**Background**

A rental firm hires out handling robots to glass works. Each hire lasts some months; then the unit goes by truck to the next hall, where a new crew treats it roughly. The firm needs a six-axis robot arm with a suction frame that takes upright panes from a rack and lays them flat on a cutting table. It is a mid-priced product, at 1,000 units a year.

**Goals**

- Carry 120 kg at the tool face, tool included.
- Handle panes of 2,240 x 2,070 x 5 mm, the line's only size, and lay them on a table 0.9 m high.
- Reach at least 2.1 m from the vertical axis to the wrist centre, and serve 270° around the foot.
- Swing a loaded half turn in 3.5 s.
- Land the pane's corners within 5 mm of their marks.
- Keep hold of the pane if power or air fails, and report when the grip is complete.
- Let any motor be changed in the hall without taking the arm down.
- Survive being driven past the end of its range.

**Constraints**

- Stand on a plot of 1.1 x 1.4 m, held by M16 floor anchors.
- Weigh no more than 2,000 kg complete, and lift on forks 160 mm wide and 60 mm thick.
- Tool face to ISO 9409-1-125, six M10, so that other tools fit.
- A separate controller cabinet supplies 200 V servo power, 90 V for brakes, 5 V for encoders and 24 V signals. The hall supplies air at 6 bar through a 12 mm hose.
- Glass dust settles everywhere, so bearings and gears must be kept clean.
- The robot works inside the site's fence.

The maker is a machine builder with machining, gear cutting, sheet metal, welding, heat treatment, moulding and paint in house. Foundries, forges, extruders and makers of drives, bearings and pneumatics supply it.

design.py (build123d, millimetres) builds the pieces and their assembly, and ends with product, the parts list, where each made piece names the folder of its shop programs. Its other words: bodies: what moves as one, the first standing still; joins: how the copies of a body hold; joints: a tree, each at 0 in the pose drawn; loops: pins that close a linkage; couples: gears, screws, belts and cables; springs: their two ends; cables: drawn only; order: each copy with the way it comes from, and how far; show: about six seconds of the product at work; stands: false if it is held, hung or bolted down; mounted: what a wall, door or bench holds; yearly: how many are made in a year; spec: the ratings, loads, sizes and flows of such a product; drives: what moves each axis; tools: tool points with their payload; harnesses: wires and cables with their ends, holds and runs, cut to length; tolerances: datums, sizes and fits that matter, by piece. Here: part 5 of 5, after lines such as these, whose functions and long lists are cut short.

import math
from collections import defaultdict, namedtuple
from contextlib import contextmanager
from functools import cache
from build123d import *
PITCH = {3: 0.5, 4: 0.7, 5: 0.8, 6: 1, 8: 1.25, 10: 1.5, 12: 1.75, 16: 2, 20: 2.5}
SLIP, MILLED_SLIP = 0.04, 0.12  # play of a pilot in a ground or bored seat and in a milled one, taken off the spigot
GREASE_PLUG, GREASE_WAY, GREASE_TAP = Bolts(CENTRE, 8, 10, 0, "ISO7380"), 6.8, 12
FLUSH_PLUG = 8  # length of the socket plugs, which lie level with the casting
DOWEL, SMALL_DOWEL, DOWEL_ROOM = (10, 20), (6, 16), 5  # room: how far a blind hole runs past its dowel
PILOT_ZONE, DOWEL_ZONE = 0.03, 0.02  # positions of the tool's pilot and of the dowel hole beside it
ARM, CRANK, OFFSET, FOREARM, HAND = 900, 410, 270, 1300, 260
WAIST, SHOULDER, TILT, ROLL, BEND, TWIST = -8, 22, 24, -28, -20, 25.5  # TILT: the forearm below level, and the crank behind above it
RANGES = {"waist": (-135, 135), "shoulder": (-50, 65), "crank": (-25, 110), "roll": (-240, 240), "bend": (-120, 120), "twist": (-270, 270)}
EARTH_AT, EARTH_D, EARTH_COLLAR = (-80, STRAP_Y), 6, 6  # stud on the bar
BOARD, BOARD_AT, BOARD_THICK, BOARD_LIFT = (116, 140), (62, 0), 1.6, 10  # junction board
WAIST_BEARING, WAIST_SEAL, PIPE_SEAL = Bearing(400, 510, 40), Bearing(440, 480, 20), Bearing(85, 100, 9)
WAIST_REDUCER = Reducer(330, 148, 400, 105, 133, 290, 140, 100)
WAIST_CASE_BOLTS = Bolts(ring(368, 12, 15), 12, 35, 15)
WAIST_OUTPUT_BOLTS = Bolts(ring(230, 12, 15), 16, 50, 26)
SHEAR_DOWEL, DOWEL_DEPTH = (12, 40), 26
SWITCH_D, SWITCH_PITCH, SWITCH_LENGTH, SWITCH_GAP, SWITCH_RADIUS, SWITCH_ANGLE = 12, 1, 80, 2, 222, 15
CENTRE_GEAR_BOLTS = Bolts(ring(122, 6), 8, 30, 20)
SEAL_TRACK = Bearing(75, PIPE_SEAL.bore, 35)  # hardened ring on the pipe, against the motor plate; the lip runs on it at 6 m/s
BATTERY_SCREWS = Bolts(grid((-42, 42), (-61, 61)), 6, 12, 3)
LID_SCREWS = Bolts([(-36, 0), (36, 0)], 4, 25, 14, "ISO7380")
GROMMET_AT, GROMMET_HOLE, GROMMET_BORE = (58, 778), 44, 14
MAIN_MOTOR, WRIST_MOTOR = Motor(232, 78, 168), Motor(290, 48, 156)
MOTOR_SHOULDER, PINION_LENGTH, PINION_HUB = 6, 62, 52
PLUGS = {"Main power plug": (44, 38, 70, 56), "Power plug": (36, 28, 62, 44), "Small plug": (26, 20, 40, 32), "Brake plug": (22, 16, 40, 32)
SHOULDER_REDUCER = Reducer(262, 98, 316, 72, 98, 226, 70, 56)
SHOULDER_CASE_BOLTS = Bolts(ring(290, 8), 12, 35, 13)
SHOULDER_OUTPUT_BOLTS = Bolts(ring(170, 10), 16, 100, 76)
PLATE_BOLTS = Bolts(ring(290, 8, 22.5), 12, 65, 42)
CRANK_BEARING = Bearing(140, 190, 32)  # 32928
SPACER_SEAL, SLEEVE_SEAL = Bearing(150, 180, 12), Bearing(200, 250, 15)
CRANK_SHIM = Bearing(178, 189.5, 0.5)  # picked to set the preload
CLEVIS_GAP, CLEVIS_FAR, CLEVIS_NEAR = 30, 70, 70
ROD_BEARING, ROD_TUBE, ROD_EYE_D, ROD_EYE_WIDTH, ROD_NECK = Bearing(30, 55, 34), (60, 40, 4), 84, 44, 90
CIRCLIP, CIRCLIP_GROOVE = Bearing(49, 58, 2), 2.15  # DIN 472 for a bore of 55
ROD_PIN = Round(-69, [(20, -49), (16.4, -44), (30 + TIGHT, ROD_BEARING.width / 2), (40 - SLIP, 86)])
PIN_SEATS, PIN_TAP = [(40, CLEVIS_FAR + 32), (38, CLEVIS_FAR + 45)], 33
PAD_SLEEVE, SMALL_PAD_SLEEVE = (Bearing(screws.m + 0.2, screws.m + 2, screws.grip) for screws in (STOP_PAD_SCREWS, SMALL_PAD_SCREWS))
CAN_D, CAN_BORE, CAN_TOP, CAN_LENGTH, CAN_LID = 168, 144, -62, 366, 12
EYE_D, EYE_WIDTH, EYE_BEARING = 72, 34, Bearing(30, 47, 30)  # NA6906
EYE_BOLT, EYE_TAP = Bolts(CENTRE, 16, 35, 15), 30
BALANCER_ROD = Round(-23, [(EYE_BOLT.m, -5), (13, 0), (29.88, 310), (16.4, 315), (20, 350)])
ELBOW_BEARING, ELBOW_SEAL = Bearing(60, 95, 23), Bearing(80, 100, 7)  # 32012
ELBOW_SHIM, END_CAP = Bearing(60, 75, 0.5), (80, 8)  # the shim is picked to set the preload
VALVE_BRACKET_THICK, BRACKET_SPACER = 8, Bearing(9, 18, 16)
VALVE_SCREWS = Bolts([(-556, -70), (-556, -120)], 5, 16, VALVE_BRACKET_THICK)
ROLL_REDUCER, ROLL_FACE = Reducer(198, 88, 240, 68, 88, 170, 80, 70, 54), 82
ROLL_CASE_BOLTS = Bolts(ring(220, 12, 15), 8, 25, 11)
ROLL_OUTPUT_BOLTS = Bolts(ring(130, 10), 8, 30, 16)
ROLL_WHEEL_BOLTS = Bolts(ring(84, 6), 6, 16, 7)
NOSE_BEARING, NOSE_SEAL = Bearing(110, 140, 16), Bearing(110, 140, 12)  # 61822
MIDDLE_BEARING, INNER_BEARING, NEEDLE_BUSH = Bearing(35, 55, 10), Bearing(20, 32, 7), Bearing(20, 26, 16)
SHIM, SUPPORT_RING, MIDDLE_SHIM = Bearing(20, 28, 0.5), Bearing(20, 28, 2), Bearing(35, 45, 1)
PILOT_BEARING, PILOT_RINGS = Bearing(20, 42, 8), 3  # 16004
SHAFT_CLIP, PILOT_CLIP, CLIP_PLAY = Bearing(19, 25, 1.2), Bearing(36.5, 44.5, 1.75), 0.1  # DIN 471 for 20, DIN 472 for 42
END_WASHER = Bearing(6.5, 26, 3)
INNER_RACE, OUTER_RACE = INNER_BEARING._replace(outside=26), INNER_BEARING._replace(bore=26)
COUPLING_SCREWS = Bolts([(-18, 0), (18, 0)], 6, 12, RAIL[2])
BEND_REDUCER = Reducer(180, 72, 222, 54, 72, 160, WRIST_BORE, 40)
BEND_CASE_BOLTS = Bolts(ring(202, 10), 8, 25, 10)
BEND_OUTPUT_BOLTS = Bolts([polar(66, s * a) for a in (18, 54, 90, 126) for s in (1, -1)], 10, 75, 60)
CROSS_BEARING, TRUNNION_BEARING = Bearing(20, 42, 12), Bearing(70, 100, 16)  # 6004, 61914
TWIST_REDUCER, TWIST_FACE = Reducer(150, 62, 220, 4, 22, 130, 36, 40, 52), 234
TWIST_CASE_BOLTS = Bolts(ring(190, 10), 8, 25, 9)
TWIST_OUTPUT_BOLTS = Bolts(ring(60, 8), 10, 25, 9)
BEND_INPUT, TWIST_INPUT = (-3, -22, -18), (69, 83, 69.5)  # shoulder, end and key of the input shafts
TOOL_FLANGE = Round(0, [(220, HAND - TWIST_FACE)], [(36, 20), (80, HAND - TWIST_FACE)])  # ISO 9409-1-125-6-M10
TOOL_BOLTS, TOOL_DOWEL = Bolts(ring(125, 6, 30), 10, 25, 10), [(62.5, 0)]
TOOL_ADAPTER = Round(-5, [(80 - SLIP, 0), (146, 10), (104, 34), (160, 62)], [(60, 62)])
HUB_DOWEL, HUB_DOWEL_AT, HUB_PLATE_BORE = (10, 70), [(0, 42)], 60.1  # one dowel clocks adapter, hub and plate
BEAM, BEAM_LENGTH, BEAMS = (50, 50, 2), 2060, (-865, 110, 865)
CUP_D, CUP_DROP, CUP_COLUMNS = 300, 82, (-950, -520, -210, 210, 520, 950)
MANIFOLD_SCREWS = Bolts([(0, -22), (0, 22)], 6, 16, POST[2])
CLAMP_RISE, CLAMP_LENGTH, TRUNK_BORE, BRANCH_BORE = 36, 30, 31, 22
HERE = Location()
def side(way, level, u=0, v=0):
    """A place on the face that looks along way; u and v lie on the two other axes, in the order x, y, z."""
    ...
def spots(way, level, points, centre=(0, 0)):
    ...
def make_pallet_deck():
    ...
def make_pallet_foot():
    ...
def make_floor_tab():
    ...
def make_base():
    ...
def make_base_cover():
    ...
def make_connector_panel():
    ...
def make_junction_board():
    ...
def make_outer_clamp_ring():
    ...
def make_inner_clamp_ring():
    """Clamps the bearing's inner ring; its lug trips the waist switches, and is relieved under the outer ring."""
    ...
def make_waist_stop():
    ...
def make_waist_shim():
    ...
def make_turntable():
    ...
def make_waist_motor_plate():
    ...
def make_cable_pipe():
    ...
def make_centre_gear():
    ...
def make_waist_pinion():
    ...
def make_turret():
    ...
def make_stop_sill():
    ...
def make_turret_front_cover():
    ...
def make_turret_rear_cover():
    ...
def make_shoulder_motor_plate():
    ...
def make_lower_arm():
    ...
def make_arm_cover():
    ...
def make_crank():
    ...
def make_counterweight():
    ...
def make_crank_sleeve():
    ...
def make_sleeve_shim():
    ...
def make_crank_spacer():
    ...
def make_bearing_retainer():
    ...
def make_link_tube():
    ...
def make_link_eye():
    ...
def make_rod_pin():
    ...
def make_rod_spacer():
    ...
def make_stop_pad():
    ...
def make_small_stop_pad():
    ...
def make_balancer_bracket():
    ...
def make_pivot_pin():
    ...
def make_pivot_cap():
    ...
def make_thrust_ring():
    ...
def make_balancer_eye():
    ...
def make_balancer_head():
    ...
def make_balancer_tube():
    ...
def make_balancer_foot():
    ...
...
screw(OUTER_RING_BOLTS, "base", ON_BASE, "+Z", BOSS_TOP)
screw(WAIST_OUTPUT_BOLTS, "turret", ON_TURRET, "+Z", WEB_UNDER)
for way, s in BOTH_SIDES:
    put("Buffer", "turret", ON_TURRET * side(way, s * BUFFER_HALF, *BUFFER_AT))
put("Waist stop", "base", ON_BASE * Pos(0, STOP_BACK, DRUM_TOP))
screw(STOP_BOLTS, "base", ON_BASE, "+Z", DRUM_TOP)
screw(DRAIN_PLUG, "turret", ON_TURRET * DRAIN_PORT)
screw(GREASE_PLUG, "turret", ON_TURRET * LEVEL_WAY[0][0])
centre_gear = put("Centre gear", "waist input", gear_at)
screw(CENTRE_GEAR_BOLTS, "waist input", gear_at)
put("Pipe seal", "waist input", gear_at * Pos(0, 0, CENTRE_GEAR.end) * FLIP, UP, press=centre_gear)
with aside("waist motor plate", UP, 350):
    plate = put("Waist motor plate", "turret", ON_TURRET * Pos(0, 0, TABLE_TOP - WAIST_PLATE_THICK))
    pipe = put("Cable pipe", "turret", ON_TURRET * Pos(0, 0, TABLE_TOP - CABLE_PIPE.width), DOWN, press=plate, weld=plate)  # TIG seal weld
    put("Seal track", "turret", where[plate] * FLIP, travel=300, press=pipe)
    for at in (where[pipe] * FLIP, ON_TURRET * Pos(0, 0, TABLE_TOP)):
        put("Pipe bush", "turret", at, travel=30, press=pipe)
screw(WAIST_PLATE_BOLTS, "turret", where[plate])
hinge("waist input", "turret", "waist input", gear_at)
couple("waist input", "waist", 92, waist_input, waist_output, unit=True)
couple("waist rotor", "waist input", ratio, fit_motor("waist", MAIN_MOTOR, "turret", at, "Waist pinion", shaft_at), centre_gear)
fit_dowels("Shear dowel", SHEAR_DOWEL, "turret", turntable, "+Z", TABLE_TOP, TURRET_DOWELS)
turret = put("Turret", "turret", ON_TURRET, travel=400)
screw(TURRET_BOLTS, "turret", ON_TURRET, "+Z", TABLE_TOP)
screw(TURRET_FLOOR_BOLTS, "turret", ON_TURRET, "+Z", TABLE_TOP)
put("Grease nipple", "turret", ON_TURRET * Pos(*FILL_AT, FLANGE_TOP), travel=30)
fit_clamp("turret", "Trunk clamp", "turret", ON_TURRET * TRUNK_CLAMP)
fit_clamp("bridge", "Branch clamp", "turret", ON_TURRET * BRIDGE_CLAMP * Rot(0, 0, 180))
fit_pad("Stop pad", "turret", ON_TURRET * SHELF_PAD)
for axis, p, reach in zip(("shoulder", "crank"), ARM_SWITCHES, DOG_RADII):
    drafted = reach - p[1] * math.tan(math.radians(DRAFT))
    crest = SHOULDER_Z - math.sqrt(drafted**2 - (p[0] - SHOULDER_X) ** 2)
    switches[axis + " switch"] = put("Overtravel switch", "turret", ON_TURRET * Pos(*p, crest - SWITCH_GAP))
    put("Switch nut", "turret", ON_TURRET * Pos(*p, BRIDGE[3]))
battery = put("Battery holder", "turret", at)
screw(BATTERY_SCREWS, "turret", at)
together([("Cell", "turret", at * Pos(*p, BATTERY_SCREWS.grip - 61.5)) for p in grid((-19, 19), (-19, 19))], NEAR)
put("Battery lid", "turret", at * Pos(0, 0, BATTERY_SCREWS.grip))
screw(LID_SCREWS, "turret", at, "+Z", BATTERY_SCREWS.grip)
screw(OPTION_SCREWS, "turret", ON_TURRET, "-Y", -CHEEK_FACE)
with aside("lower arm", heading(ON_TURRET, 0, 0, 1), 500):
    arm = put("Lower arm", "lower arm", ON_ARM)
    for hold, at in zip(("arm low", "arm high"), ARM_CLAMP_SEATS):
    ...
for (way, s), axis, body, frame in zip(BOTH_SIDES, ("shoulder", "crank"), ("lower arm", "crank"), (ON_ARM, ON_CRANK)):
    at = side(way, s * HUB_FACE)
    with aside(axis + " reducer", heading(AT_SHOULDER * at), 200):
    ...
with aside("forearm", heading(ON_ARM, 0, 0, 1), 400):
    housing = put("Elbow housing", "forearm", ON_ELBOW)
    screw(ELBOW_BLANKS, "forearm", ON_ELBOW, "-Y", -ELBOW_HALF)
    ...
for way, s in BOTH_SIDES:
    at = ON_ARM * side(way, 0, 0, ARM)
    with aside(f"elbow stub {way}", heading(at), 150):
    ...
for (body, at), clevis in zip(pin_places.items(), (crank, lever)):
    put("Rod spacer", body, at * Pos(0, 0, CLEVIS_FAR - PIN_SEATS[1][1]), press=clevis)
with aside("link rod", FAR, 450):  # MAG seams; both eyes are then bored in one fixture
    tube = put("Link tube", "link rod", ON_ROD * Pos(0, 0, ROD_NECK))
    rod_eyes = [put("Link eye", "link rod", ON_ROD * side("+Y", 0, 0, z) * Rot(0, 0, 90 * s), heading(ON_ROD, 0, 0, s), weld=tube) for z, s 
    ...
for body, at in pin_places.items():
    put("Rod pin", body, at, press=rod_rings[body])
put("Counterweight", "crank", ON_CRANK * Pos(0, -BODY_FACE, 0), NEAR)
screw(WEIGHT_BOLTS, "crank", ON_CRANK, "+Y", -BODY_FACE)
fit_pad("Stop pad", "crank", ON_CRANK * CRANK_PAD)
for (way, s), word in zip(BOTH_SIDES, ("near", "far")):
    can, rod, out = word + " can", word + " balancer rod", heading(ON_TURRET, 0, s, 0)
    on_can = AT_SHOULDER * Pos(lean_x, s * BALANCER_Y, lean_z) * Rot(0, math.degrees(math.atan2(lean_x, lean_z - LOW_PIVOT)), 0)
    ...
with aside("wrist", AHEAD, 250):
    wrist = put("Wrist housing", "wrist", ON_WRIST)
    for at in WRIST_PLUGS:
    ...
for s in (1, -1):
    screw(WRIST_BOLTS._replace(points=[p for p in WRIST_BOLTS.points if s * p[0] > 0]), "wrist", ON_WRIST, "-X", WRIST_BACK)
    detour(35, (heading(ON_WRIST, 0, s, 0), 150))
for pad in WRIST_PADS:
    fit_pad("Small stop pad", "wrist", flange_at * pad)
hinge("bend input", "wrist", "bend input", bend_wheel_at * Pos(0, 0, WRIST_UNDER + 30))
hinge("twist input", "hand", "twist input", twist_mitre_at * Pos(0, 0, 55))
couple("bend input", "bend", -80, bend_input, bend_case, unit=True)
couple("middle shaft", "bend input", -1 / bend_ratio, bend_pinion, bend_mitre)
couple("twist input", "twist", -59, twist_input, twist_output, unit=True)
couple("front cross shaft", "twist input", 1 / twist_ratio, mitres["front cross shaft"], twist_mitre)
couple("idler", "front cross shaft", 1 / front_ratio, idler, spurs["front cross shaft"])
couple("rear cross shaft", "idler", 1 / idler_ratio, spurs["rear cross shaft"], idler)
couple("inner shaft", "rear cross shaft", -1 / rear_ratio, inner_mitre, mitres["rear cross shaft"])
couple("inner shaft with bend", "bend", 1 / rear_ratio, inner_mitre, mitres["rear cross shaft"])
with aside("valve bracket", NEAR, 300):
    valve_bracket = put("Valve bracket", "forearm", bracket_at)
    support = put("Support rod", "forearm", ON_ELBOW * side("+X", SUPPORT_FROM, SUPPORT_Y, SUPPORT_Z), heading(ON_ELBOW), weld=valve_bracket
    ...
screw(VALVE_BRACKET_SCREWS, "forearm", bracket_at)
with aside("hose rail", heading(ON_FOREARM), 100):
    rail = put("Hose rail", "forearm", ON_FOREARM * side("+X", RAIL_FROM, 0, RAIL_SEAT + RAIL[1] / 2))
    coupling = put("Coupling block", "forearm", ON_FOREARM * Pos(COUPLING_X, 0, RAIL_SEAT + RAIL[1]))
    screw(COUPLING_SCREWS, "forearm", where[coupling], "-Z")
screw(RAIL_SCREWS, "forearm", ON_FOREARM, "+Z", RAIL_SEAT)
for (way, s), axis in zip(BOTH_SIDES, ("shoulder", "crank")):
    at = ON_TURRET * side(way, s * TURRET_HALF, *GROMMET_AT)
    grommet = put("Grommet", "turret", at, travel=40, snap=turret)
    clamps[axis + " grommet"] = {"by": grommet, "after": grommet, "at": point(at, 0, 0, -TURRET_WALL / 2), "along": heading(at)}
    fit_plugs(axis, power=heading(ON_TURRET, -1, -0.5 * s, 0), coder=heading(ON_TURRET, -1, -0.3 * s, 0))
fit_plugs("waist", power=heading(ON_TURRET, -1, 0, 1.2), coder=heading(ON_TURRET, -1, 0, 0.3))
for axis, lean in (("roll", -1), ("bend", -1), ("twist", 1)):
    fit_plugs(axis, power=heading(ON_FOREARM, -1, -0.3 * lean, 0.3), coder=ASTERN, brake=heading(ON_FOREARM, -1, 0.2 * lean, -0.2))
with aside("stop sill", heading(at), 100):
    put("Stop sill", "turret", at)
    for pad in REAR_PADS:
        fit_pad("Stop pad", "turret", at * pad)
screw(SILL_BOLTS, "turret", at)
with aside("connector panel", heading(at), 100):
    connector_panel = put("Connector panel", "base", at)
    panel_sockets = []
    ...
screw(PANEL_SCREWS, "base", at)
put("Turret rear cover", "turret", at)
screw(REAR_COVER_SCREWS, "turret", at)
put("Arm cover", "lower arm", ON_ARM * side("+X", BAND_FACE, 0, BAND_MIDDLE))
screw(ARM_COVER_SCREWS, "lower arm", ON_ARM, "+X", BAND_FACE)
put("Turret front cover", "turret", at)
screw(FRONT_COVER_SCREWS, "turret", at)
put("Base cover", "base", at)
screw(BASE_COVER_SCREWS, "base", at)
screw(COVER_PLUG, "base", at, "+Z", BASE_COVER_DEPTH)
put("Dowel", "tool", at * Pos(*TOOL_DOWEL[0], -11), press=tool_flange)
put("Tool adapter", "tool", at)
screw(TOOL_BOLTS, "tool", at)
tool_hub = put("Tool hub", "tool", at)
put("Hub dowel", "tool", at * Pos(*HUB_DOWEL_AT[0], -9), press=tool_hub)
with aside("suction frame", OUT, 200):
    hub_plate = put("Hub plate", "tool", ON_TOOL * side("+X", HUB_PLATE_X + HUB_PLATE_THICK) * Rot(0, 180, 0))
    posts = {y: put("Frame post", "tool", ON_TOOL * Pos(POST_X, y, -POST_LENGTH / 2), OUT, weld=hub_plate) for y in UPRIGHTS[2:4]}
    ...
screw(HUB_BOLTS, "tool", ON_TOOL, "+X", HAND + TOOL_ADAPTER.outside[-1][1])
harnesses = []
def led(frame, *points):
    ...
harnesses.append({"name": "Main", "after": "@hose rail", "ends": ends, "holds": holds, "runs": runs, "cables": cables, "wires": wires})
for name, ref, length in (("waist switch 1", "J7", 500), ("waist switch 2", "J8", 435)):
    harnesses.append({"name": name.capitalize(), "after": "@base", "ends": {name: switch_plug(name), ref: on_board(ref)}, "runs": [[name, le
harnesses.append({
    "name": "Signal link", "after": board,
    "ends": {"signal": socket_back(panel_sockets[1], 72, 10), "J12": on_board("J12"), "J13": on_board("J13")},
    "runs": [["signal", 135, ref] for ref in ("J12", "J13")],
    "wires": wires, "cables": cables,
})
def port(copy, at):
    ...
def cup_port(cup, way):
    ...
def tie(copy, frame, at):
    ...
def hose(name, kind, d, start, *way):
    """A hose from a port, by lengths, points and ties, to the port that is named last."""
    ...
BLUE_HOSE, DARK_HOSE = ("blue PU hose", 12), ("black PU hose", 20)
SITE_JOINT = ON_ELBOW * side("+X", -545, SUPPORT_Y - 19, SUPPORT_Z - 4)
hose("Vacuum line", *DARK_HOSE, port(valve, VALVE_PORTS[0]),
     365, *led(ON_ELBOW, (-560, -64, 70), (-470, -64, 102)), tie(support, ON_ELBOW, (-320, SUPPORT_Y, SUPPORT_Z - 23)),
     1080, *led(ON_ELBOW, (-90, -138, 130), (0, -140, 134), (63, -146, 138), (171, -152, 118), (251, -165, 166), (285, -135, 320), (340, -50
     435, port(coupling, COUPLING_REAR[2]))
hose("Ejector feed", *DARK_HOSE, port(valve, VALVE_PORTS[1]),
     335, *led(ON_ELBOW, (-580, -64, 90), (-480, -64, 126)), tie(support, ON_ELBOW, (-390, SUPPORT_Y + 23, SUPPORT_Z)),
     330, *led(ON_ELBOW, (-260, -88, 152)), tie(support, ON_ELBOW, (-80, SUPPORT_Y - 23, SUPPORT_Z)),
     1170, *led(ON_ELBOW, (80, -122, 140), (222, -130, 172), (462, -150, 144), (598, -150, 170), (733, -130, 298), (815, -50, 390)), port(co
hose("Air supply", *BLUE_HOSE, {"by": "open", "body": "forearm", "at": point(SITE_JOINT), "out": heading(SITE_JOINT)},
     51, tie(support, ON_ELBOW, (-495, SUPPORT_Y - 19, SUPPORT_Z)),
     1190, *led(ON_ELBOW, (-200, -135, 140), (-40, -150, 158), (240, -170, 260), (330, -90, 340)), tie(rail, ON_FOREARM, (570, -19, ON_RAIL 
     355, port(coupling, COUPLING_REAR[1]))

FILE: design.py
hose("Wrist loop", *BLUE_HOSE, port(coupling, COUPLING_FRONT),
     1480, *led(ON_HAND, (-45, -210, 100), (90, -290, -10), (170, -230, -150), (175, -50, -300), (130, 90, -315), (130, 140, -200)), tie(tie_mount, where[tie_mount] * Rot(0, 0, 180), (0, 0, 15.5)),
     1050, *led(ON_HAND, (205, 130, 170), (225, 330, 230), (235, 420, 90), (190, 280, 70)), *led(ON_TOOL, (215, 150, 180)), port(manifolds[1], MANIFOLD_PORTS[1]))
hose("Manifold link", *BLUE_HOSE, port(manifolds[1], MANIFOLD_PORTS[0]), 475, *led(ON_TOOL, (270, 190, 120), (270, 190, -120)), port(manifolds[0], MANIFOLD_PORTS[2]))
hose("Top feed", *BLUE_HOSE, port(manifolds[1], MANIFOLD_PORTS[2]), 1200, *led(ON_TOOL, (260, 200, 300), (220, 600, 600), (330, 910, 720)), cup_port((2, 5), 1))
hose("Middle feed", *BLUE_HOSE, port(manifolds[0], MANIFOLD_PORTS[1]), 675, *led(ON_TOOL, (230, 260, -170), (330, 490, 10)), cup_port((1, 4), -1))
hose("Bottom feed", *BLUE_HOSE, port(manifolds[0], MANIFOLD_PORTS[0]), 1325, *led(ON_TOOL, (270, 180, -320), (260, 600, -800), (350, 920, -940)), cup_port((0, 5), 1))
hose("Side link", *BLUE_HOSE, cup_port((0, 0), -1), 1130, *led(ON_TOOL, (400, -1030, -880), (330, -1060, -600), (350, -1000, -250), (390, -950, -20)), cup_port((1, 0), -1))
for row, column in fittings:
    if (row, column + 1) in fittings:
        near, far, z = CUP_COLUMNS[column], CUP_COLUMNS[column + 1], BEAMS[row] - CUP_DROP
        reach, drop = (330, 290) if (row, column) == (0, 0) else (190, 150)
        loop = led(ON_TOOL, (350, near + 10, z - drop / 3), (reach, (near + far) / 2, z - drop), (350, far - 10, z - drop / 3))
        hose(f"Cup loop {row + 1}-{column + 1}", *BLUE_HOSE, cup_port((row, column), 1), far - near + 480, *loop, cup_port((row, column + 1), -1))

HANGING_WAY = [(-15, -250, 2008), (-335, -250, 1593), (-394, -250, 1274), (-320, -250, 724), (-340, -220, 420), (-560, -100, 120)]
FLOOR_WAY = [(-745, 20), (-1277, -48), (-1295, -513), (-834, -927), (-354, -1021), (-434, -1231), (-760, -1100), (-1031, -794), (-906, -603), (-527, -757)]
way = [Vector(p) for p in [point(SITE_JOINT), *HANGING_WAY, *[(x, y, 7) for x, y in FLOOR_WAY]]]
carriers = ["forearm"] * 2 + ["turret"] * 2 + ["base"] * (len(way) - 4)
through = [[body, list(p), list((after - before).normalized())] for body, before, p, after in zip(carriers, way[:1] + way, way, way[1:] + way[-1:])]
site_hose = {"d": BLUE_HOSE[1], "finish": "#6fa9b8 rubber", "through": through}


def copies(name, piece):
    return [at * piece for at in places[name]]


if __name__ == "__main__":
    assembly = Compound(children=[
        *copies("Pallet foot", make_pallet_foot()),  # Pallet foot
        *copies("Pallet deck", make_pallet_deck()),  # Pallet deck
        *copies("Floor tab", make_floor_tab()),  # Floor tab
        *copies("Base", make_base()),  # Base
        *copies("Overtravel switch", make_switch()),  # Overtravel switch
        *copies("Switch nut", make_switch_nut()),  # Switch nut
        *copies("Hex bolt M20x45", make_screw("ISO4017", 20, 45)),  # Hex bolt M20x45
        *copies("Button screw M10x12", make_screw("ISO7380", 10, 12)),  # Button screw M10x12
        *copies("Air cock", make_air_cock()),  # Air cock
        *copies("Air cock knob", make_air_cock_knob()),  # Air cock knob
        *copies("Shear dowel", make_dowel(*SHEAR_DOWEL)),  # Shear dowel
        *copies("Diamond shear dowel", make_diamond_dowel(*SHEAR_DOWEL)),  # Diamond shear dowel
        *copies("Waist stop", make_waist_stop()),  # Waist stop
        *copies("Waist shim", make_waist_shim()),  # Waist shim
        *copies("Earth stud", make_earth_stud()),  # Earth stud
        *copies("Trunk clamp", make_cable_clamp(TRUNK_BORE)),  # Trunk clamp
        *copies("Waist reducer case", make_reducer_case(WAIST_REDUCER, WAIST_CASE_BOLTS)),  # Waist reducer case
        *copies("Waist reducer output", make_reducer_output(WAIST_REDUCER, WAIST_OUTPUT_BOLTS)),  # Waist reducer output
        *copies("Waist reducer input", make_waist_reducer_input()),  # Waist reducer input
        *copies("Waist O-ring", make_o_ring(WAIST_REDUCER)),  # Waist O-ring
        *copies("Cap screw M12x35", make_screw("ISO4762", 12, 35)),  # Cap screw M12x35
        *copies("Turntable", make_turntable()),  # Turntable
        *copies("Outer clamp ring", make_outer_clamp_ring()),  # Outer clamp ring
        *copies("Waist seal", make_seal(WAIST_SEAL)),  # Waist seal
        *copies("Waist bearing inner ring", make_inner_ring(WAIST_BEARING)),  # Waist bearing inner ring
        *copies("Waist bearing outer ring", make_outer_ring(WAIST_BEARING)),  # Waist bearing outer ring
        *copies("Inner clamp ring", make_inner_clamp_ring()),  # Inner clamp ring
        *copies("Cap screw M10x30", make_screw("ISO4762", 10, 30)),  # Cap screw M10x30
        *copies("Countersunk screw M10x35", make_screw("ISO10642", 10, 35)),  # Countersunk screw M10x35
        *copies("Cap screw M16x50", make_screw("ISO4762", 16, 50)),  # Cap screw M16x50
        *copies("Buffer", make_buffer()),  # Buffer
        *copies("Centre gear", make_centre_gear()),  # Centre gear
        *copies("Cap screw M8x30", make_screw("ISO4762", 8, 30)),  # Cap screw M8x30
        *copies("Pipe seal", make_seal(PIPE_SEAL)),  # Pipe seal
        *copies("Waist motor plate", make_waist_motor_plate()),  # Waist motor plate
        *copies("Cable pipe", make_cable_pipe()),  # Cable pipe
        *copies("Seal track", make_seal_track()),  # Seal track
        *copies("Pipe bush", make_pipe_bush()),  # Pipe bush
        *copies("Cap screw M8x25", make_screw("ISO4762", 8, 25)),  # Cap screw M8x25
        *copies("Main motor frame", make_motor_frame(MAIN_MOTOR)),  # Main motor frame
        *copies("Main motor rotor", make_motor_rotor(MAIN_MOTOR)),  # Main motor rotor
        *copies("Main motor cap", make_motor_cap(MAIN_MOTOR)),  # Main motor cap
        *copies("Main motor stator", make_motor_stator(MAIN_MOTOR)),  # Main motor stator
        *copies("Main motor brake", make_motor_brake()),  # Main motor brake
        *copies("Main motor pulse coder", make_pulse_coder()),  # Main motor pulse coder
        *copies("Main motor bearing", make_motor_bearing()),  # Main motor bearing
        *copies("Waist pinion", make_waist_pinion()),  # Waist pinion
        *copies("Shaft nut", make_shaft_nut()),  # Shaft nut
        *copies("Turret", make_turret()),  # Turret
        *copies("Stop sill", make_stop_sill()),  # Stop sill
        *copies("Countersunk screw M12x45", make_screw("ISO10642", 12, 45)),  # Countersunk screw M12x45
        *copies("Cap screw M12x60", make_screw("ISO4762", 12, 60)),  # Cap screw M12x60
        *copies("Main power plug", make_elbow_plug(PLUGS["Main power plug"])),  # Main power plug
        *copies("Power plug", make_elbow_plug(PLUGS["Power plug"])),  # Power plug
        *copies("Small plug", make_elbow_plug(PLUGS["Small plug"])),  # Small plug
        *copies("Brake plug", make_elbow_plug(PLUGS["Brake plug"])),  # Brake plug
        *copies("Branch clamp", make_cable_clamp(BRANCH_BORE)),  # Branch clamp
        *copies("Stop pad", make_stop_pad()),  # Stop pad
        *copies("Stop pad sleeve", make_plain_ring(PAD_SLEEVE)),  # Stop pad sleeve
        *copies("Button screw M8x16", make_screw("ISO7380", 8, 16)),  # Button screw M8x16
        *copies("Grommet", make_grommet()),  # Grommet
        *copies("Battery holder", make_battery_holder()),  # Battery holder
        *copies("Cap screw M6x12", make_screw("ISO4762", 6, 12)),  # Cap screw M6x12
        *copies("Cell", make_cell()),  # Cell
        *copies("Battery lid", make_battery_lid()),  # Battery lid
        *copies("Button screw M4x25", make_screw("ISO7380", 4, 25)),  # Button screw M4x25
        *copies("Button screw M8x10", make_screw("ISO7380", 8, 10)),  # Button screw M8x10
        *copies("Lower arm", make_lower_arm()),  # Lower arm
        *copies("Crank", make_crank()),  # Crank
        *copies("Crank spacer", make_crank_spacer()),  # Crank spacer
        *copies("Crank bearing inner ring", make_inner_ring(CRANK_BEARING, tapered=True)),  # Crank bearing inner ring

        *copies("Crank bearing outer ring", make_outer_ring(CRANK_BEARING, tapered=True)),  # Crank bearing outer ring
        *copies("Crank shim", make_plain_ring(CRANK_SHIM)),  # Crank shim
        *copies("Bearing retainer", make_bearing_retainer()),  # Bearing retainer
        *copies("Countersunk screw M8x20", make_screw("ISO10642", 8, 20)),  # Countersunk screw M8x20
        *copies("Crank sleeve", make_crank_sleeve()),  # Crank sleeve
        *copies("Sleeve shim", make_sleeve_shim()),  # Sleeve shim
        *copies("Spacer seal", make_seal(SPACER_SEAL)),  # Spacer seal
        *copies("Sleeve seal", make_seal(SLEEVE_SEAL)),  # Sleeve seal
        *copies("Cap screw M16x120", make_screw("ISO4762", 16, 120)),  # Cap screw M16x120
        *copies("Shoulder reducer case", make_reducer_case(SHOULDER_REDUCER, SHOULDER_CASE_BOLTS, PLATE_BOLTS)),  # Shoulder reducer case
        *copies("Shoulder reducer output", make_reducer_output(SHOULDER_REDUCER, SHOULDER_OUTPUT_BOLTS, bore_from=46)),  # Shoulder reducer output
        *copies("Shoulder O-ring", make_o_ring(SHOULDER_REDUCER)),  # Shoulder O-ring
        *copies("Cap screw M16x100", make_screw("ISO4762", 16, 100)),  # Cap screw M16x100
        *copies("Shoulder motor plate", make_shoulder_motor_plate()),  # Shoulder motor plate
        *copies("Cap screw M12x65", make_screw("ISO4762", 12, 65)),  # Cap screw M12x65
        *copies("Shoulder reducer input", make_shoulder_reducer_input()),  # Shoulder reducer input
        *copies("Grease nipple", make_grease_nipple()),  # Grease nipple
        *copies("Socket plug", make_socket_plug()),  # Socket plug
        *copies("Elbow housing", make_elbow_housing()),  # Elbow housing
        *copies("End cap", make_end_cap()),  # End cap
        *copies("Elbow bearing inner ring", make_inner_ring(ELBOW_BEARING, tapered=True)),  # Elbow bearing inner ring
        *copies("Elbow bearing outer ring", make_outer_ring(ELBOW_BEARING, tapered=True)),  # Elbow bearing outer ring
        *copies("Elbow shim", make_plain_ring(ELBOW_SHIM)),  # Elbow shim
        *copies("Elbow seal", make_seal(ELBOW_SEAL)),  # Elbow seal
        *copies("Roll reducer case", make_reducer_case(ROLL_REDUCER, ROLL_CASE_BOLTS)),  # Roll reducer case
        *copies("Roll reducer output", make_reducer_output(ROLL_REDUCER, ROLL_OUTPUT_BOLTS)),  # Roll reducer output
        *copies("Roll reducer input", make_roll_reducer_input()),  # Roll reducer input
        *copies("Roll O-ring", make_o_ring(ROLL_REDUCER)),  # Roll O-ring
        *copies("Roll hub", make_roll_hub()),  # Roll hub
        *copies("Roll tube", make_roll_tube()),  # Roll tube
        *copies("Roll neck", make_roll_neck()),  # Roll neck
        *copies("Forearm", make_forearm()),  # Forearm
        *copies("Cap screw M12x40", make_screw("ISO4762", 12, 40)),  # Cap screw M12x40
        *copies("Nose bearing inner ring", make_inner_ring(NOSE_BEARING)),  # Nose bearing inner ring
        *copies("Nose bearing outer ring", make_outer_ring(NOSE_BEARING)),  # Nose bearing outer ring
        *copies("Nose seal", make_seal(NOSE_SEAL)),  # Nose seal
        *copies("Wrist flange", make_wrist_flange()),  # Wrist flange
        *copies("Small dowel", make_dowel(*SMALL_DOWEL)),  # Small dowel
        *copies("Roll wheel", make_roll_wheel()),  # Roll wheel
        *copies("Cap screw M6x16", make_screw("ISO4762", 6, 16)),  # Cap screw M6x16
        *copies("Middle bearing inner ring", make_inner_ring(MIDDLE_BEARING)),  # Middle bearing inner ring
        *copies("Middle bearing outer ring", make_outer_ring(MIDDLE_BEARING)),  # Middle bearing outer ring
        *copies("Middle shaft", make_middle_shaft()),  # Middle shaft
        *copies("Needle bush", make_needle_bush()),  # Needle bush
        *copies("Middle shim", make_plain_ring(MIDDLE_SHIM)),  # Middle shim
        *copies("Key", make_key(KEY_LENGTH)),  # Key
        *copies("Short key", make_key(SHORT_KEY)),  # Short key
        *copies("Bend wheel", make_bend_wheel()),  # Bend wheel
        *copies("Bend mitre pinion", make_bend_mitre_pinion()),  # Bend mitre pinion
        *copies("Inner shaft", make_inner_shaft()),  # Inner shaft
        *copies("Shaft circlip", make_circlip(SHAFT_CLIP)),  # Shaft circlip
        *copies("Pilot bearing inner ring", make_inner_ring(PILOT_BEARING)),  # Pilot bearing inner ring
        *copies("Pilot bearing outer ring", make_outer_ring(PILOT_BEARING)),  # Pilot bearing outer ring
        *copies("Pilot circlip", make_circlip(PILOT_CLIP)),  # Pilot circlip
        *copies("End washer", make_plain_ring(END_WASHER)),  # End washer
        *copies("Twist wheel", make_twist_wheel()),  # Twist wheel
        *copies("Support ring", make_plain_ring(SUPPORT_RING)),  # Support ring
        *copies("Twist mitre gear", make_twist_mitre_gear()),  # Twist mitre gear
        *copies("Gear case", make_gear_case()),  # Gear case
        *copies("Inner bearing inner ring", make_inner_ring(INNER_RACE)),  # Inner bearing inner ring
        *copies("Inner bearing outer ring", make_outer_ring(OUTER_RACE)),  # Inner bearing outer ring
        *copies("Inner bearing cage", make_inner_bearing_cage()),  # Inner bearing cage
        *copies("Cap screw M10x35", make_screw("ISO4762", 10, 35)),  # Cap screw M10x35
        *copies("Wrist motor frame", make_motor_frame(WRIST_MOTOR)),  # Wrist motor frame
        *copies("Wrist motor rotor", make_motor_rotor(WRIST_MOTOR)),  # Wrist motor rotor
        *copies("Wrist motor cap", make_motor_cap(WRIST_MOTOR)),  # Wrist motor cap
        *copies("Wrist motor stator", make_motor_stator(WRIST_MOTOR)),  # Wrist motor stator
        *copies("Wrist motor brake", make_motor_brake()),  # Wrist motor brake
        *copies("Wrist motor pulse coder", make_pulse_coder()),  # Wrist motor pulse coder
        *copies("Wrist motor bearing", make_motor_bearing()),  # Wrist motor bearing
        *copies("Roll pinion", make_roll_pinion()),  # Roll pinion
        *copies("Bend pinion", make_bend_pinion()),  # Bend pinion
        *copies("Twist pinion", make_twist_pinion()),  # Twist pinion
        *copies("Elbow lever", make_elbow_lever()),  # Elbow lever
        *copies("Small stop pad", make_small_stop_pad()),  # Small stop pad
        *copies("Small stop pad sleeve", make_plain_ring(SMALL_PAD_SLEEVE)),  # Small stop pad sleeve
        *copies("Button screw M6x12", make_screw("ISO7380", 6, 12)),  # Button screw M6x12
        *copies("Elbow stub", make_elbow_stub()),  # Elbow stub
        *copies("Cap screw M10x25", make_screw("ISO4762", 10, 25)),  # Cap screw M10x25
        *copies("Elbow cover", make_elbow_cover()),  # Elbow cover
        *copies("Countersunk screw M5x12", make_screw("ISO10642", 5, 12)),  # Countersunk screw M5x12
        *copies("Rod spacer", make_rod_spacer()),  # Rod spacer
        *copies("Link tube", make_link_tube()),  # Link tube
        *copies("Link eye", make_link_eye()),  # Link eye
        *copies("Rod bearing inner ring", make_inner_ring(ROD_BEARING)),  # Rod bearing inner ring
        *copies("Rod bearing outer ring", make_outer_ring(ROD_BEARING)),  # Rod bearing outer ring
        *copies("Circlip", make_circlip(CIRCLIP)),  # Circlip
        *copies("Rod pin", make_rod_pin()),  # Rod pin
        *copies("Counterweight", make_counterweight()),  # Counterweight
        *copies("Cap screw M20x140", make_screw("ISO4762", 20, 140)),  # Cap screw M20x140
        *copies("Balancer bracket", make_balancer_bracket()),  # Balancer bracket
        *copies("Cap screw M10x45", make_screw("ISO4762", 10, 45)),  # Cap screw M10x45
        *copies("Pivot pin", make_pivot_pin()),  # Pivot pin
        *copies("Balancer tube", make_balancer_tube()),  # Balancer tube
        *copies("Balancer foot", make_balancer_foot()),  # Balancer foot
        *copies("Guide bush", make_guide_bush()),  # Guide bush
        *copies("Balancer spring", make_balancer_spring()),  # Balancer spring
        *copies("Balancer rod", make_balancer_rod()),  # Balancer rod
        *copies("Spring disc", make_spring_disc()),  # Spring disc
        *copies("Lock nut M20", make_nut()),  # Lock nut M20
        *copies("Balancer eye", make_balancer_eye()),  # Balancer eye
        *copies("Balancer head", make_balancer_head()),  # Balancer head
        *copies("Cap screw M16x35", make_screw("ISO4762", 16, 35)),  # Cap screw M16x35
        *copies("Cap screw M6x25", make_screw("ISO4762", 6, 25)),  # Cap screw M6x25
        *copies("Eye bearing inner ring", make_inner_ring(EYE_BEARING)),  # Eye bearing inner ring
        *copies("Eye bearing outer ring", make_outer_ring(EYE_BEARING)),  # Eye bearing outer ring
        *copies("Thrust ring", make_thrust_ring()),  # Thrust ring
        *copies("Pivot cap", make_pivot_cap()),  # Pivot cap
        *copies("Countersunk screw M10x30", make_screw("ISO10642", 10, 30)),  # Countersunk screw M10x30
        *copies("Wrist housing", make_wrist_housing()),  # Wrist housing
        *copies("Trunnion bearing inner ring", make_inner_ring(TRUNNION_BEARING)),  # Trunnion bearing inner ring
        *copies("Trunnion bearing outer ring", make_outer_ring(TRUNNION_BEARING)),  # Trunnion bearing outer ring
        *copies("Hand housing", make_hand_housing()),  # Hand housing
        *copies("Bend reducer case", make_reducer_case(BEND_REDUCER, BEND_CASE_BOLTS)),  # Bend reducer case
        *copies("Bend reducer output", make_reducer_output(BEND_REDUCER, BEND_OUTPUT_BOLTS)),  # Bend reducer output
        *copies("Bend reducer input", make_keyed_input(BEND_REDUCER, *BEND_INPUT)),  # Bend reducer input
        *copies("Bend O-ring", make_o_ring(BEND_REDUCER)),  # Bend O-ring
        *copies("Bend mitre wheel", make_bend_mitre_wheel()),  # Bend mitre wheel
        *copies("Cap screw M10x75", make_screw("ISO4762", 10, 75)),  # Cap screw M10x75
        *copies("Bend cover", make_bend_cover()),  # Bend cover
        *copies("Countersunk screw M5x16", make_screw("ISO10642", 5, 16)),  # Countersunk screw M5x16
        *copies("Twist reducer case", make_reducer_case(TWIST_REDUCER, TWIST_CASE_BOLTS)),  # Twist reducer case
        *copies("Twist reducer output", make_reducer_output(TWIST_REDUCER, TWIST_OUTPUT_BOLTS, bore_from=30)),  # Twist reducer output
        *copies("Twist reducer input", make_keyed_input(TWIST_REDUCER, *TWIST_INPUT)),  # Twist reducer input
        *copies("Twist O-ring", make_o_ring(TWIST_REDUCER)),  # Twist O-ring
        *copies("Bearing cartridge", make_bearing_cartridge()),  # Bearing cartridge
        *copies("Cross bearing inner ring", make_inner_ring(CROSS_BEARING)),  # Cross bearing inner ring
        *copies("Cross bearing outer ring", make_outer_ring(CROSS_BEARING)),  # Cross bearing outer ring
        *copies("Cross shaft", make_cross_shaft()),  # Cross shaft
        *copies("Shim", make_plain_ring(SHIM)),  # Shim
        *copies("Train gear", make_train_gear()),  # Train gear
        *copies("Cap screw M6x20", make_screw("ISO4762", 6, 20)),  # Cap screw M6x20
        *copies("Idler pin", make_idler_pin()),  # Idler pin
        *copies("Idler gear", make_idler_gear()),  # Idler gear
        *copies("Train cover", make_train_cover()),  # Train cover
        *copies("Tie mount", make_tie_mount()),  # Tie mount
        *copies("Tool flange", make_tool_flange()),  # Tool flange
        *copies("Connector panel", make_connector_panel()),  # Connector panel
        *copies("Panel socket", make_panel_socket("Panel socket")),  # Panel socket
        *copies("Signal socket", make_panel_socket("Signal socket")),  # Signal socket
        *copies("Cap screw M4x8", make_screw("ISO4762", 4, 8)),  # Cap screw M4x8
        *copies("Board spacer", make_board_spacer()),  # Board spacer
        *copies("Junction board", make_junction_board()),  # Junction board
        *copies("Cap screw M3x6", make_screw("ISO4762", 3, 6)),  # Cap screw M3x6
        *copies("Turret rear cover", make_turret_rear_cover()),  # Turret rear cover
        *copies("Arm cover", make_arm_cover()),  # Arm cover
        *copies("Turret front cover", make_turret_front_cover()),  # Turret front cover
        *copies("Base cover", make_base_cover()),  # Base cover
        *copies("Countersunk screw M6x45", make_screw("ISO10642", 6, 45)),  # Countersunk screw M6x45
        *copies("Valve bracket", make_valve_bracket()),  # Valve bracket
        *copies("Bracket spacer", make_plain_ring(BRACKET_SPACER)),  # Bracket spacer
        *copies("Cap screw M8x35", make_screw("ISO4762", 8, 35)),  # Cap screw M8x35
        *copies("Support rod", make_support_rod()),  # Support rod
        *copies("Tube plug", make_tube_plug()),  # Tube plug
        *copies("Vacuum valve", make_valve()),  # Vacuum valve
        *copies("Cap screw M5x16", make_screw("ISO4762", 5, 16)),  # Cap screw M5x16
        *copies("Hose rail", make_hose_rail()),  # Hose rail
        *copies("Coupling block", make_coupling_block()),  # Coupling block
        *copies("Cap screw M8x16", make_screw("ISO4762", 8, 16)),  # Cap screw M8x16
        *copies("Dowel", make_dowel(*DOWEL)),  # Dowel
        *copies("Diamond dowel", make_diamond_dowel(*DOWEL)),  # Diamond dowel
        *copies("Hub dowel", make_dowel(*HUB_DOWEL)),  # Hub dowel
        *copies("Tool adapter", make_tool_adapter()),  # Tool adapter
        *copies("Tool hub", make_tool_hub()),  # Tool hub
        *copies("Hub plate", make_hub_plate()),  # Hub plate
        *copies("Frame post", make_frame_post()),  # Frame post
        *copies("Frame brace", make_frame_brace()),  # Frame brace
        *copies("Frame upright", make_frame_upright()),  # Frame upright
        *copies("Frame beam", make_frame_beam()),  # Frame beam
        *copies("Cup bracket", make_cup_bracket()),  # Cup bracket
        *copies("Suction cup", make_suction_cup()),  # Suction cup
        *copies("Cup fitting", make_cup_fitting()),  # Cup fitting
        *copies("End fitting", make_cup_fitting(ports=1)),  # End fitting
        *copies("Manifold", make_manifold()),  # Manifold
        *copies("Cap screw M12x80", make_screw("ISO4762", 12, 80)),  # Cap screw M12x80
    ])

YELLOW, GREY, DARK, BLACK, ORANGE, PALLET = "#f2c200 paint", "#62666b paint", "#45484f paint", "#1c1c1e paint", "#c8702a paint", "#aaa39a paint"
STEEL, TUBE_STEEL, SHEET, ALLOY, GEAR_STEEL = "steel C45", "mild steel S235", "steel DC01", "alloy steel 42CrMo4", "case-hardening steel 16MnCr5"
WELDABLE, LIGHT_CAST, LIGHT, LIGHT_SHEET = "structural steel S355", "aluminium A356", "aluminium 6061-T6", "aluminium 5052-H32"
MADE = [
    (TUBE_STEEL, PALLET, ["Pallet deck", "Pallet foot"]),
    (WELDABLE, PALLET, ["Floor tab"]),
    ("cast iron", GREY, ["Base", "Outer clamp ring"]),
    ("cast iron", YELLOW, ["Shoulder motor plate"]),
    ("ductile iron", YELLOW, ["Turntable", "Turret", "Lower arm", "Balancer bracket", "Elbow housing", "Elbow lever", "Wrist housing"]),
    ("cast steel", YELLOW, ["Crank", "Counterweight"]),
    ("cast steel", YELLOW, ["Link eye", "Balancer eye"]),
    ("cast steel", GREY, ["Waist stop"]),
    (LIGHT_CAST, YELLOW, ["Gear case", "Forearm", "Hand housing", "Train cover"]),
    (LIGHT_CAST, GREY, ["Base cover"]),
    (TUBE_STEEL, GREY, ["Connector panel"]),
    (SHEET, YELLOW, ["Turret front cover", "Turret rear cover", "Arm cover"]),
    (SHEET, "blackened steel", ["Waist shim", "Sleeve shim"]),
    (TUBE_STEEL, DARK, ["Elbow cover"]),
    (LIGHT, DARK, ["Frame upright", "Frame beam"]),
    (TUBE_STEEL, BLACK, ["Support rod", "Hose rail"]),
    (WELDABLE, BLACK, ["Valve bracket"]),
    (LIGHT, ORANGE, ["Frame post", "Frame brace"]),
    (LIGHT_SHEET, ORANGE, ["Hub plate"]),
    (LIGHT_SHEET, "#c9ccd0 paint", ["Cup bracket"]),
    (WELDABLE, "blackened steel", ["Inner clamp ring", "Waist motor plate", "Cable pipe", "Bearing retainer", "Roll hub", "Roll tube"]),
    (WELDABLE, YELLOW, ["Link tube", "Balancer head", "Balancer tube", "Balancer foot", "Roll neck", "Stop sill"]),
    (STEEL, "blackened steel", ["Crank sleeve", "Crank spacer", "Rod spacer", "Spring disc", "Pivot cap", "Bearing cartridge", "Tool flange", "Tool adapter"]),
    (STEEL, YELLOW, ["Wrist flange"]),
    (STEEL, "chrome", ["Balancer rod"]),
    (ALLOY, "blackened steel", ["Rod pin", "Pivot pin", "Elbow stub", "Cross shaft", "Idler pin"]),
    ("hardened shaft steel", "steel", ["Middle shaft", "Inner shaft"]),
    (GEAR_STEEL, "steel", ["Centre gear", "Waist pinion", "Roll pinion", "Bend pinion", "Twist pinion", "Roll wheel", "Bend wheel", "Twist wheel", "Bend mitre pinion", "Bend mitre wheel", "Twist mitre gear", "Train gear", "Idler gear"]),
    ("phosphor bronze", "bronze", ["Guide bush"]),
    ("acetal (POM)", "black plastic", ["Thrust ring"]),
    (LIGHT, YELLOW, ["Bend cover"]),
    (LIGHT, "aluminium", ["Tool hub"]),
    ("spring steel", "blackened steel", ["Balancer spring"]),
    ("rubber NBR", "black rubber", ["Stop pad", "Small stop pad"]),
    ("FR4", "green plastic", ["Junction board"]),
]
pieces = {name: {"folder": name.lower().replace(" ", "_"), "material": material, "finish": finish} for material, finish, names in MADE for name in names}
pieces |= {name: {"bought": f"{norm} M{m}x{length}", "finish": "blackened steel"} for name, (norm, m, length) in screws_used.items()}


def thread(male, d, at, start, end, pitch=None):
    return {"male": male, "d": d, "pitch": pitch or PITCH[d], "from": point(at, 0, 0, start), "to": point(at, 0, 0, end)}


def tapped(way, level, bolts):
    return [thread(False, bolts.m, at, 0, bolts.grip - bolts.length - 3.5 * PITCH[bolts.m]) for at in spots(way, level, bolts.points)]


def bought(name, what, finish, grams, material="steel", **more):
    pieces[name] = {"bought": what, "finish": finish, "material": material, "grams": grams, **more}


pieces["Rod pin"]["threads"] = [thread(True, 20, HERE, ROD_PIN.start, ROD_PIN.outside[0][1])]
for name, depth in (("Crank", PIN_TAP - 4), ("Elbow lever", CLEVIS_FAR + CLEVIS_NEAR - PIN_SEATS[1][1])):
    pieces[name]["threads"] = [thread(False, 20, side("+Y", CLEVIS_FAR - PIN_SEATS[1][1], -CRANK), 0, -depth)]
pieces["Balancer rod"]["threads"] = [thread(True, EYE_BOLT.m, HERE, BALANCER_ROD.start, -5), thread(True, 20, HERE, *(z for _, z in BALANCER_ROD.outside[-2:]))]
pieces["Balancer eye"]["threads"] = [thread(False, EYE_BOLT.m, side("+X", -CAN_TOP), 0, 3.2 - EYE_TAP)]

for size, motor, what, grams in (
    ("Main", MAIN_MOTOR, "AC servo motor 200 V 4.5 kW, 30 N m and 27 A at stall, up to 3000 rpm, with 90 V spring brake, thermostat and absolute pulse coder", (10500, 12500, 7500, 4200)),
    ("Wrist", WRIST_MOTOR, "AC servo motor 200 V 1.5 kW, 9 N m and 8.2 A at stall, up to 3000 rpm, with 90 V spring brake, thermostat and absolute pulse coder", (7000, 7500, 5000, 2800)),
):
    sockets = {use: thread(True, PLUGS[plug_of(motor, use)][1], at, 6, 18, 1.5) for use, at in motor_sockets(motor).items()}
    bought(f"{size} motor cap", what, "#e8174f plastic", 250, "PC", threads=[sockets.pop("coder")])
    bought(f"{size} motor frame", what, "#26272b paint", grams[0], "aluminium", threads=list(sockets.values()))
    bought(f"{size} motor stator", what, "copper", grams[1])
    bought(f"{size} motor rotor", what, "steel", grams[2], threads=[thread(True, 25, Pos(0, 0, -MOTOR_SHOULDER - PINION_LENGTH), 1, -10, 1.5)])
    bought(f"{size} motor brake", what, "zinc steel", grams[3])
    bought(f"{size} motor pulse coder", what, "black plastic", 450, "aluminium")
    bought(f"{size} motor bearing", what, "steel", 370)

for name, reducer, what, grams, output_bolts, input_threads in (
    ("Waist", WAIST_REDUCER, "hollow cycloidal reducer 92:1, 4400 N m", (36000, 42000, 5500), WAIST_OUTPUT_BOLTS, tapped("-Z", WAIST_INPUT_FACE, CENTRE_GEAR_BOLTS)),
    ("Shoulder", SHOULDER_REDUCER, "two-stage cycloidal reducer 185:1, 4500 N m", (14000, 27000, 800), None, []),
    ("Roll", ROLL_REDUCER, "hollow strain wave reducer size 58, 100:1, 905 N m", (7000, 10700, 2300), ROLL_OUTPUT_BOLTS, tapped("+Z", ROLL_INPUT_FACE, ROLL_WHEEL_BOLTS)),
    ("Bend", BEND_REDUCER, "flat cycloidal reducer 80:1, 780 N m", (3800, 8500, 750), None, []),
    ("Twist", TWIST_REDUCER, "flat cycloidal reducer 59:1, 410 N m", (4000, 5500, 400), TWIST_OUTPUT_BOLTS, []),
):
    bought(f"{name} reducer case", what, YELLOW if name == "Twist" else "blackened steel", grams[0])
    bought(f"{name} reducer output", what, "steel", grams[1], threads=tapped("-Z", 0, output_bolts) if output_bolts else [])
    bought(f"{name} reducer input", what, "steel", grams[2], threads=input_threads)
    pieces[f"{name} O-ring"] = {"bought": f"ORING {reducer.body - 5}x3"}

for name, what, grams in (
    ("Waist", "crossed roller bearing RB 40040, 400 x 510 x 40, with grease groove and holes", 23500),
    ("Crank", "tapered roller bearing 32928, 140 x 190 x 32", 2550),
    ("Elbow", "tapered roller bearing 32012, 60 x 95 x 23", 600),
    ("Rod", "sealed double-row cylindrical roller bearing SL04 5006 PP, 30 x 55 x 34", 350),
    ("Eye", "sealed needle roller bearing NA6906, 30 x 47 x 30", 190),
    ("Nose", "sealed ball bearing 61822-2RS, 110 x 140 x 16", 500),
    ("Middle", "sealed ball bearing 61907-2RS, 35 x 55 x 10", 80),
    ("Trunnion", "sealed ball bearing 61914-2RS, 70 x 100 x 16", 350),
    ("Cross", "ball bearing 6004, 20 x 42 x 12", 70),
    ("Pilot", "ball bearing 16004 C3, 20 x 42 x 8", 50),
):
    for ring_name in ("inner", "outer"):
        bought(f"{name} bearing {ring_name} ring", what, "steel", grams / 2)
for part, grams in (("inner ring", 6), ("cage", 4), ("outer ring", 8)):
    bought("Inner bearing " + part, "ball bearing 61804, 20 x 32 x 7", "steel", grams)

for name, size, grams in (("Waist", WAIST_SEAL, 900), ("Pipe", PIPE_SEAL, 60), ("Spacer", SPACER_SEAL, 160), ("Sleeve", SLEEVE_SEAL, 420), ("Elbow", ELBOW_SEAL, 50), ("Nose", NOSE_SEAL, 120)):
    bought(f"{name} seal", "radial lip seal DIN 3760, {} x {} x {}, FKM".format(*size), "black rubber", grams, "rubber FKM")

for name, what, size, grams in (
    ("Shim", "shim ring DIN 988", SHIM, 1),
    ("Middle shim", "shim ring DIN 988", MIDDLE_SHIM, 5),
    ("Elbow shim", "shim ring DIN 988", ELBOW_SHIM, 6),
    ("Crank shim", "laminated shim ring", CRANK_SHIM, 13),
    ("Support ring", "support ring DIN 988", SUPPORT_RING, 5),
    ("Stop pad sleeve", "spacer sleeve", PAD_SLEEVE, 1),
    ("Small stop pad sleeve", "spacer sleeve", SMALL_PAD_SLEEVE, 0.6),
    ("End washer", "hardened shaft end washer", END_WASHER, 12),
    ("Bracket spacer", "mild steel spacer sleeve", BRACKET_SPACER, 24),
):
    bought(name, "{}, {} x {} x {}".format(what, *size), "steel", grams)

pieces["Lock nut M20"] = {"bought": "ISO7040 M20"}
pieces |= {name: {"bought": "ISO2338 {}x{}".format(*size)} for name, size in (("Dowel", DOWEL), ("Small dowel", SMALL_DOWEL), ("Shear dowel", SHEAR_DOWEL), ("Hub dowel", HUB_DOWEL))}
for name, size, grams in (("Diamond dowel", DOWEL, 9), ("Diamond shear dowel", SHEAR_DOWEL, 27)):
    bought(name, "diamond dowel pin {} x {}, hardened and ground, shank p6, head e7".format(*size), "steel", grams)
bought("Circlip", "retaining ring for a bore of 55, 2 thick (DIN 472)", "blackened steel", 9)
bought("Pilot circlip", "retaining ring for a bore of 42, 1.75 thick (DIN 472)", "blackened steel", 5)
bought("Shaft circlip", "retaining ring for a shaft of 20, 1.2 thick (DIN 471)", "blackened steel", 1.3)
bought("Earth stud", "earth stud M6 with serrated collar, lock washer and nut", "zinc steel", 11, threads=[thread(True, EARTH_D, HERE, 0, -9)])
bought("End cap", "rubber-covered end cap {} x {}".format(*END_CAP), "black rubber", 45, "rubber NBR")
bought("Seal track", "inner ring IR {} x {} x {}, 60 HRC, plunge-ground as a seal's track".format(*SEAL_TRACK), "steel", 340)
bought("Pipe bush", "ribbed rubber edge bush for a bore of 68", "black rubber", 12, "rubber NBR")
bought("Needle bush", "sealed and greased drawn cup needle bearing HK2016-2RS, 20 x 26 x 16", "steel", 22)
bought("Key", "parallel key DIN 6885 A 6 x 6 x 12", "steel", 3)
bought("Short key", "parallel key DIN 6885 A 6 x 6 x 10", "steel", 2.5)
bought("Shaft nut", "shaft locknut KM5, M25 x 1.5", "blackened steel", 25, threads=[thread(False, 25, HERE, 0, 7, 1.5)])
bought("Socket plug", "hexagon socket screw plug M8, taper thread, coated with sealant", "blackened steel", 2.5, threads=[thread(True, GREASE_PLUG.m, HERE, 0, -FLUSH_PLUG)])
bought("Grease nipple", "grease nipple DIN 71412 A, M8", "brass", 8, threads=[thread(True, 8, HERE, 0, -6)])
for name, what, grams in (
    ("Main power plug", "power plug, shell 24, 4 pins of 46 A and 2 of 13 A, with conduit gland", 240),
    ("Power plug", "power plug, shell 18, 6 pins, 23 A, with screen clamp", 130),
    ("Small plug", "signal plug, shell 14, 9 pins, 5 A", 60),
    ("Brake plug", "brake plug, shell 10, 2 pins, 13 A", 45),
):
    bought(name, f"elbow {what}, six key positions", "#4a4a42 paint", grams, "aluminium", threads=[thread(False, PLUGS[name][1], HERE, 6, 18, 1.5)])
bought("Panel socket", "modular heavy-duty bulkhead socket 24 B, 500 V: 12 crimp contacts of 40 A, 32 of 10 A, and earth", "aluminium", 320, "aluminium")
bought("Signal socket", "heavy-duty bulkhead socket 16 B, 72 crimp contacts, 10 A 250 V", "aluminium", 250, "aluminium")
bought("Board spacer", "hexagon spacer M3 x 10, male and female", "brass", 2, "brass", threads=[thread(True, 3, HERE, 0, -4), thread(False, 3, HERE, BOARD_LIFT, BOARD_LIFT - 7)])
bought("Overtravel switch", "inductive proximity switch M12 x 1, 80 long, range 4 mm, 24 V 200 mA, two-wire, normally closed", "nickel", 40, "brass", threads=[thread(True, SWITCH_D, HERE, 0, -SWITCH_LENGTH, SWITCH_PITCH)])
bought("Switch nut", "thin lock nut M12 x 1 for a proximity switch", "nickel", 4, "brass", threads=[thread(False, SWITCH_D, HERE, 0, 4, SWITCH_PITCH)])
bought("Trunk clamp", f"cable clamp block with a hinged, latching upper half and a rubber liner, {TRUNK_BORE} mm", "black plastic", 75, "PA6")
bought("Branch clamp", f"cable clamp block with a hinged, latching upper half and a rubber liner, {BRANCH_BORE} mm", "black plastic", 80, "PA6")
bought("Tie mount", "cable tie saddle with M5 stud", "black plastic", 2, "PA6", threads=[thread(True, 5, HERE, 0, -8)])
bought("Tube plug", "ribbed end plug for tube 25 x 2.5", "black rubber", 6, "rubber NBR")
bought("Grommet", f"split strain-relief grommet {GROMMET_HOLE} x {GROMMET_BORE}, with a cuff for conduit", "black rubber", 40, "rubber NBR")
bought("Buffer", "rubber buffer 58 x 50 with M12 stud", "#55565a rubber", 190, "rubber NBR", threads=[thread(True, 12, HERE, 0, -16)])
bought("Air cock", "air shut-off cock M12, 10 bar", "nickel", 110, "brass", threads=[thread(True, 12, HERE, 0, -12)])
bought("Air cock knob", "air shut-off cock M12, 10 bar", "#d8402e plastic", 12, "PA6")
bought("Battery holder", "panel battery case for four D cells, 6 V, with lid", YELLOW, 160, "ABS", threads=tapped("+Z", BATTERY_SCREWS.grip, LID_SCREWS))
bought("Battery lid", "panel battery case for four D cells, 6 V, with lid", "#34353a plastic", 50, "ABS")
bought("Cell", "alkaline cell D, 1.5 V", "zinc steel", 140)
bought("Vacuum valve", "vacuum ejector 6 bar, 100 l/min, -0.85 bar, with a normally open 24 V suction valve (sucks without power), a separate normally closed blow-off valve, filter, check valve, and a vacuum switch on the cups' side set to -0.6 bar", "#d9d9d6 paint", 900, "aluminium", threads=tapped("+Z", 0, VALVE_SCREWS))
bought("Coupling block", "hose coupling block, one air way and one vacuum way", "black plastic", 240, "aluminium", threads=tapped("-Z", 0, COUPLING_SCREWS))
bought("Manifold", "three-way manifold with 12 mm push-in ports", "aluminium", 220, "aluminium", threads=tapped("-Z", 0, MANIFOLD_SCREWS))
bought("Suction cup", "suction plate 300 mm for glass, rubber lip on an aluminium disc, M16", "#5c5654 rubber", 1500, "aluminium", threads=[thread(False, 16, HERE, 0, 30)])
for name, kind, grams in (("Cup fitting", "Y", 95), ("End fitting", "straight", 75)):
    bought(name, f"vacuum check valve M16, bore 8, with {kind} push-in port for 12 mm hose: free flow from the cup to the line, holds its cup's vacuum if the line is lost, opens on blow-off", "nickel", grams, "brass", threads=[thread(True, 16, HERE, 0, -22)])

tolerances = {"together": [["Crank", "Crank sleeve"]]}
TOOL_PILOT = TOOL_FLANGE.inside[-1][0]
for name, face, inward, pilot in (("Tool flange", HAND - TWIST_FACE, -DOWEL_ROOM, TOOL_PILOT), ("Tool adapter", 0, DOWEL_ROOM, TOOL_PILOT - SLIP)):
    on_face, on_pilot = [-TOOL_DOWEL[0][0], 0, face], [pilot / 2, 0, face + TOOL_ADAPTER.start / 2]
    features = [{"at": on_pilot, "position": PILOT_ZONE}, {"at": [*TOOL_DOWEL[0], face + inward], "position": DOWEL_ZONE}]
    tolerances[name] = {"datums": [on_face, on_pilot], "features": features}

# Rated and peak N m at the joint, degrees a second, and the axis with which the motor also turns.
RATINGS = {"waist": (4400, 11000, 90, None), "shoulder": (4500, 11000, 90, None), "crank": (4500, 11000, 90, None), "roll": (905, 2060, 120, None), "bend": (780, 1950, 120, "roll"), "twist": (410, 1025, 180, "bend")}

product = {
    "name": "Six-axis industrial robot arm, 120 kg, with suction frame for glass",
    "yearly": 1000,
    "pieces": pieces,
    "bodies": dict(bodies),
    "joins": joins,
    "joints": joints,
    "loops": loops,
    "couples": couples,
    "springs": springs,
    "drives": [{"joint": axis, "by": [motors[axis]["frame"], motors[axis]["rotor"]], "rated": rated, "peak": peak, "speed": speed, "brake": True, **({"with": other} if other else {})} for axis, (rated, peak, speed, other) in RATINGS.items()],
    "tools": [{"on": tool_flange, "at": point(ON_TOOL, HAND, 0, 0), "payload_kg": 120}],
    "harnesses": harnesses,
    "cables": [site_hose],
    "order": order,
    "tolerances": tolerances,
    "stands": False,
    "mounted": tabs,
    "spec": {
        "grams": 1550000 + 250000,  # estimates: 1,500 to 1,600 kg for the arm, plus pallet and suction frame
        "mates": [[tool_flange, "PCD 125"]],
    },
    "show": [
        {"move": {"shoulder": 8, "roll": -ROLL, "bend": -TILT - BEND, "twist": -TWIST}, "seconds": 0.7},
        {"move": {"shoulder": -17, "crank": -TILT, "bend": -BEND}, "seconds": 0.7},
        {"move": {"waist": 152, "twist": 90 - TWIST}, "seconds": 1.9},
        {"move": {"shoulder": 4, "crank": 14 - TILT, "bend": 76 - BEND}, "seconds": 1.1},
        {"move": dict.fromkeys(RANGES, 0), "seconds": 2},
    ],
}
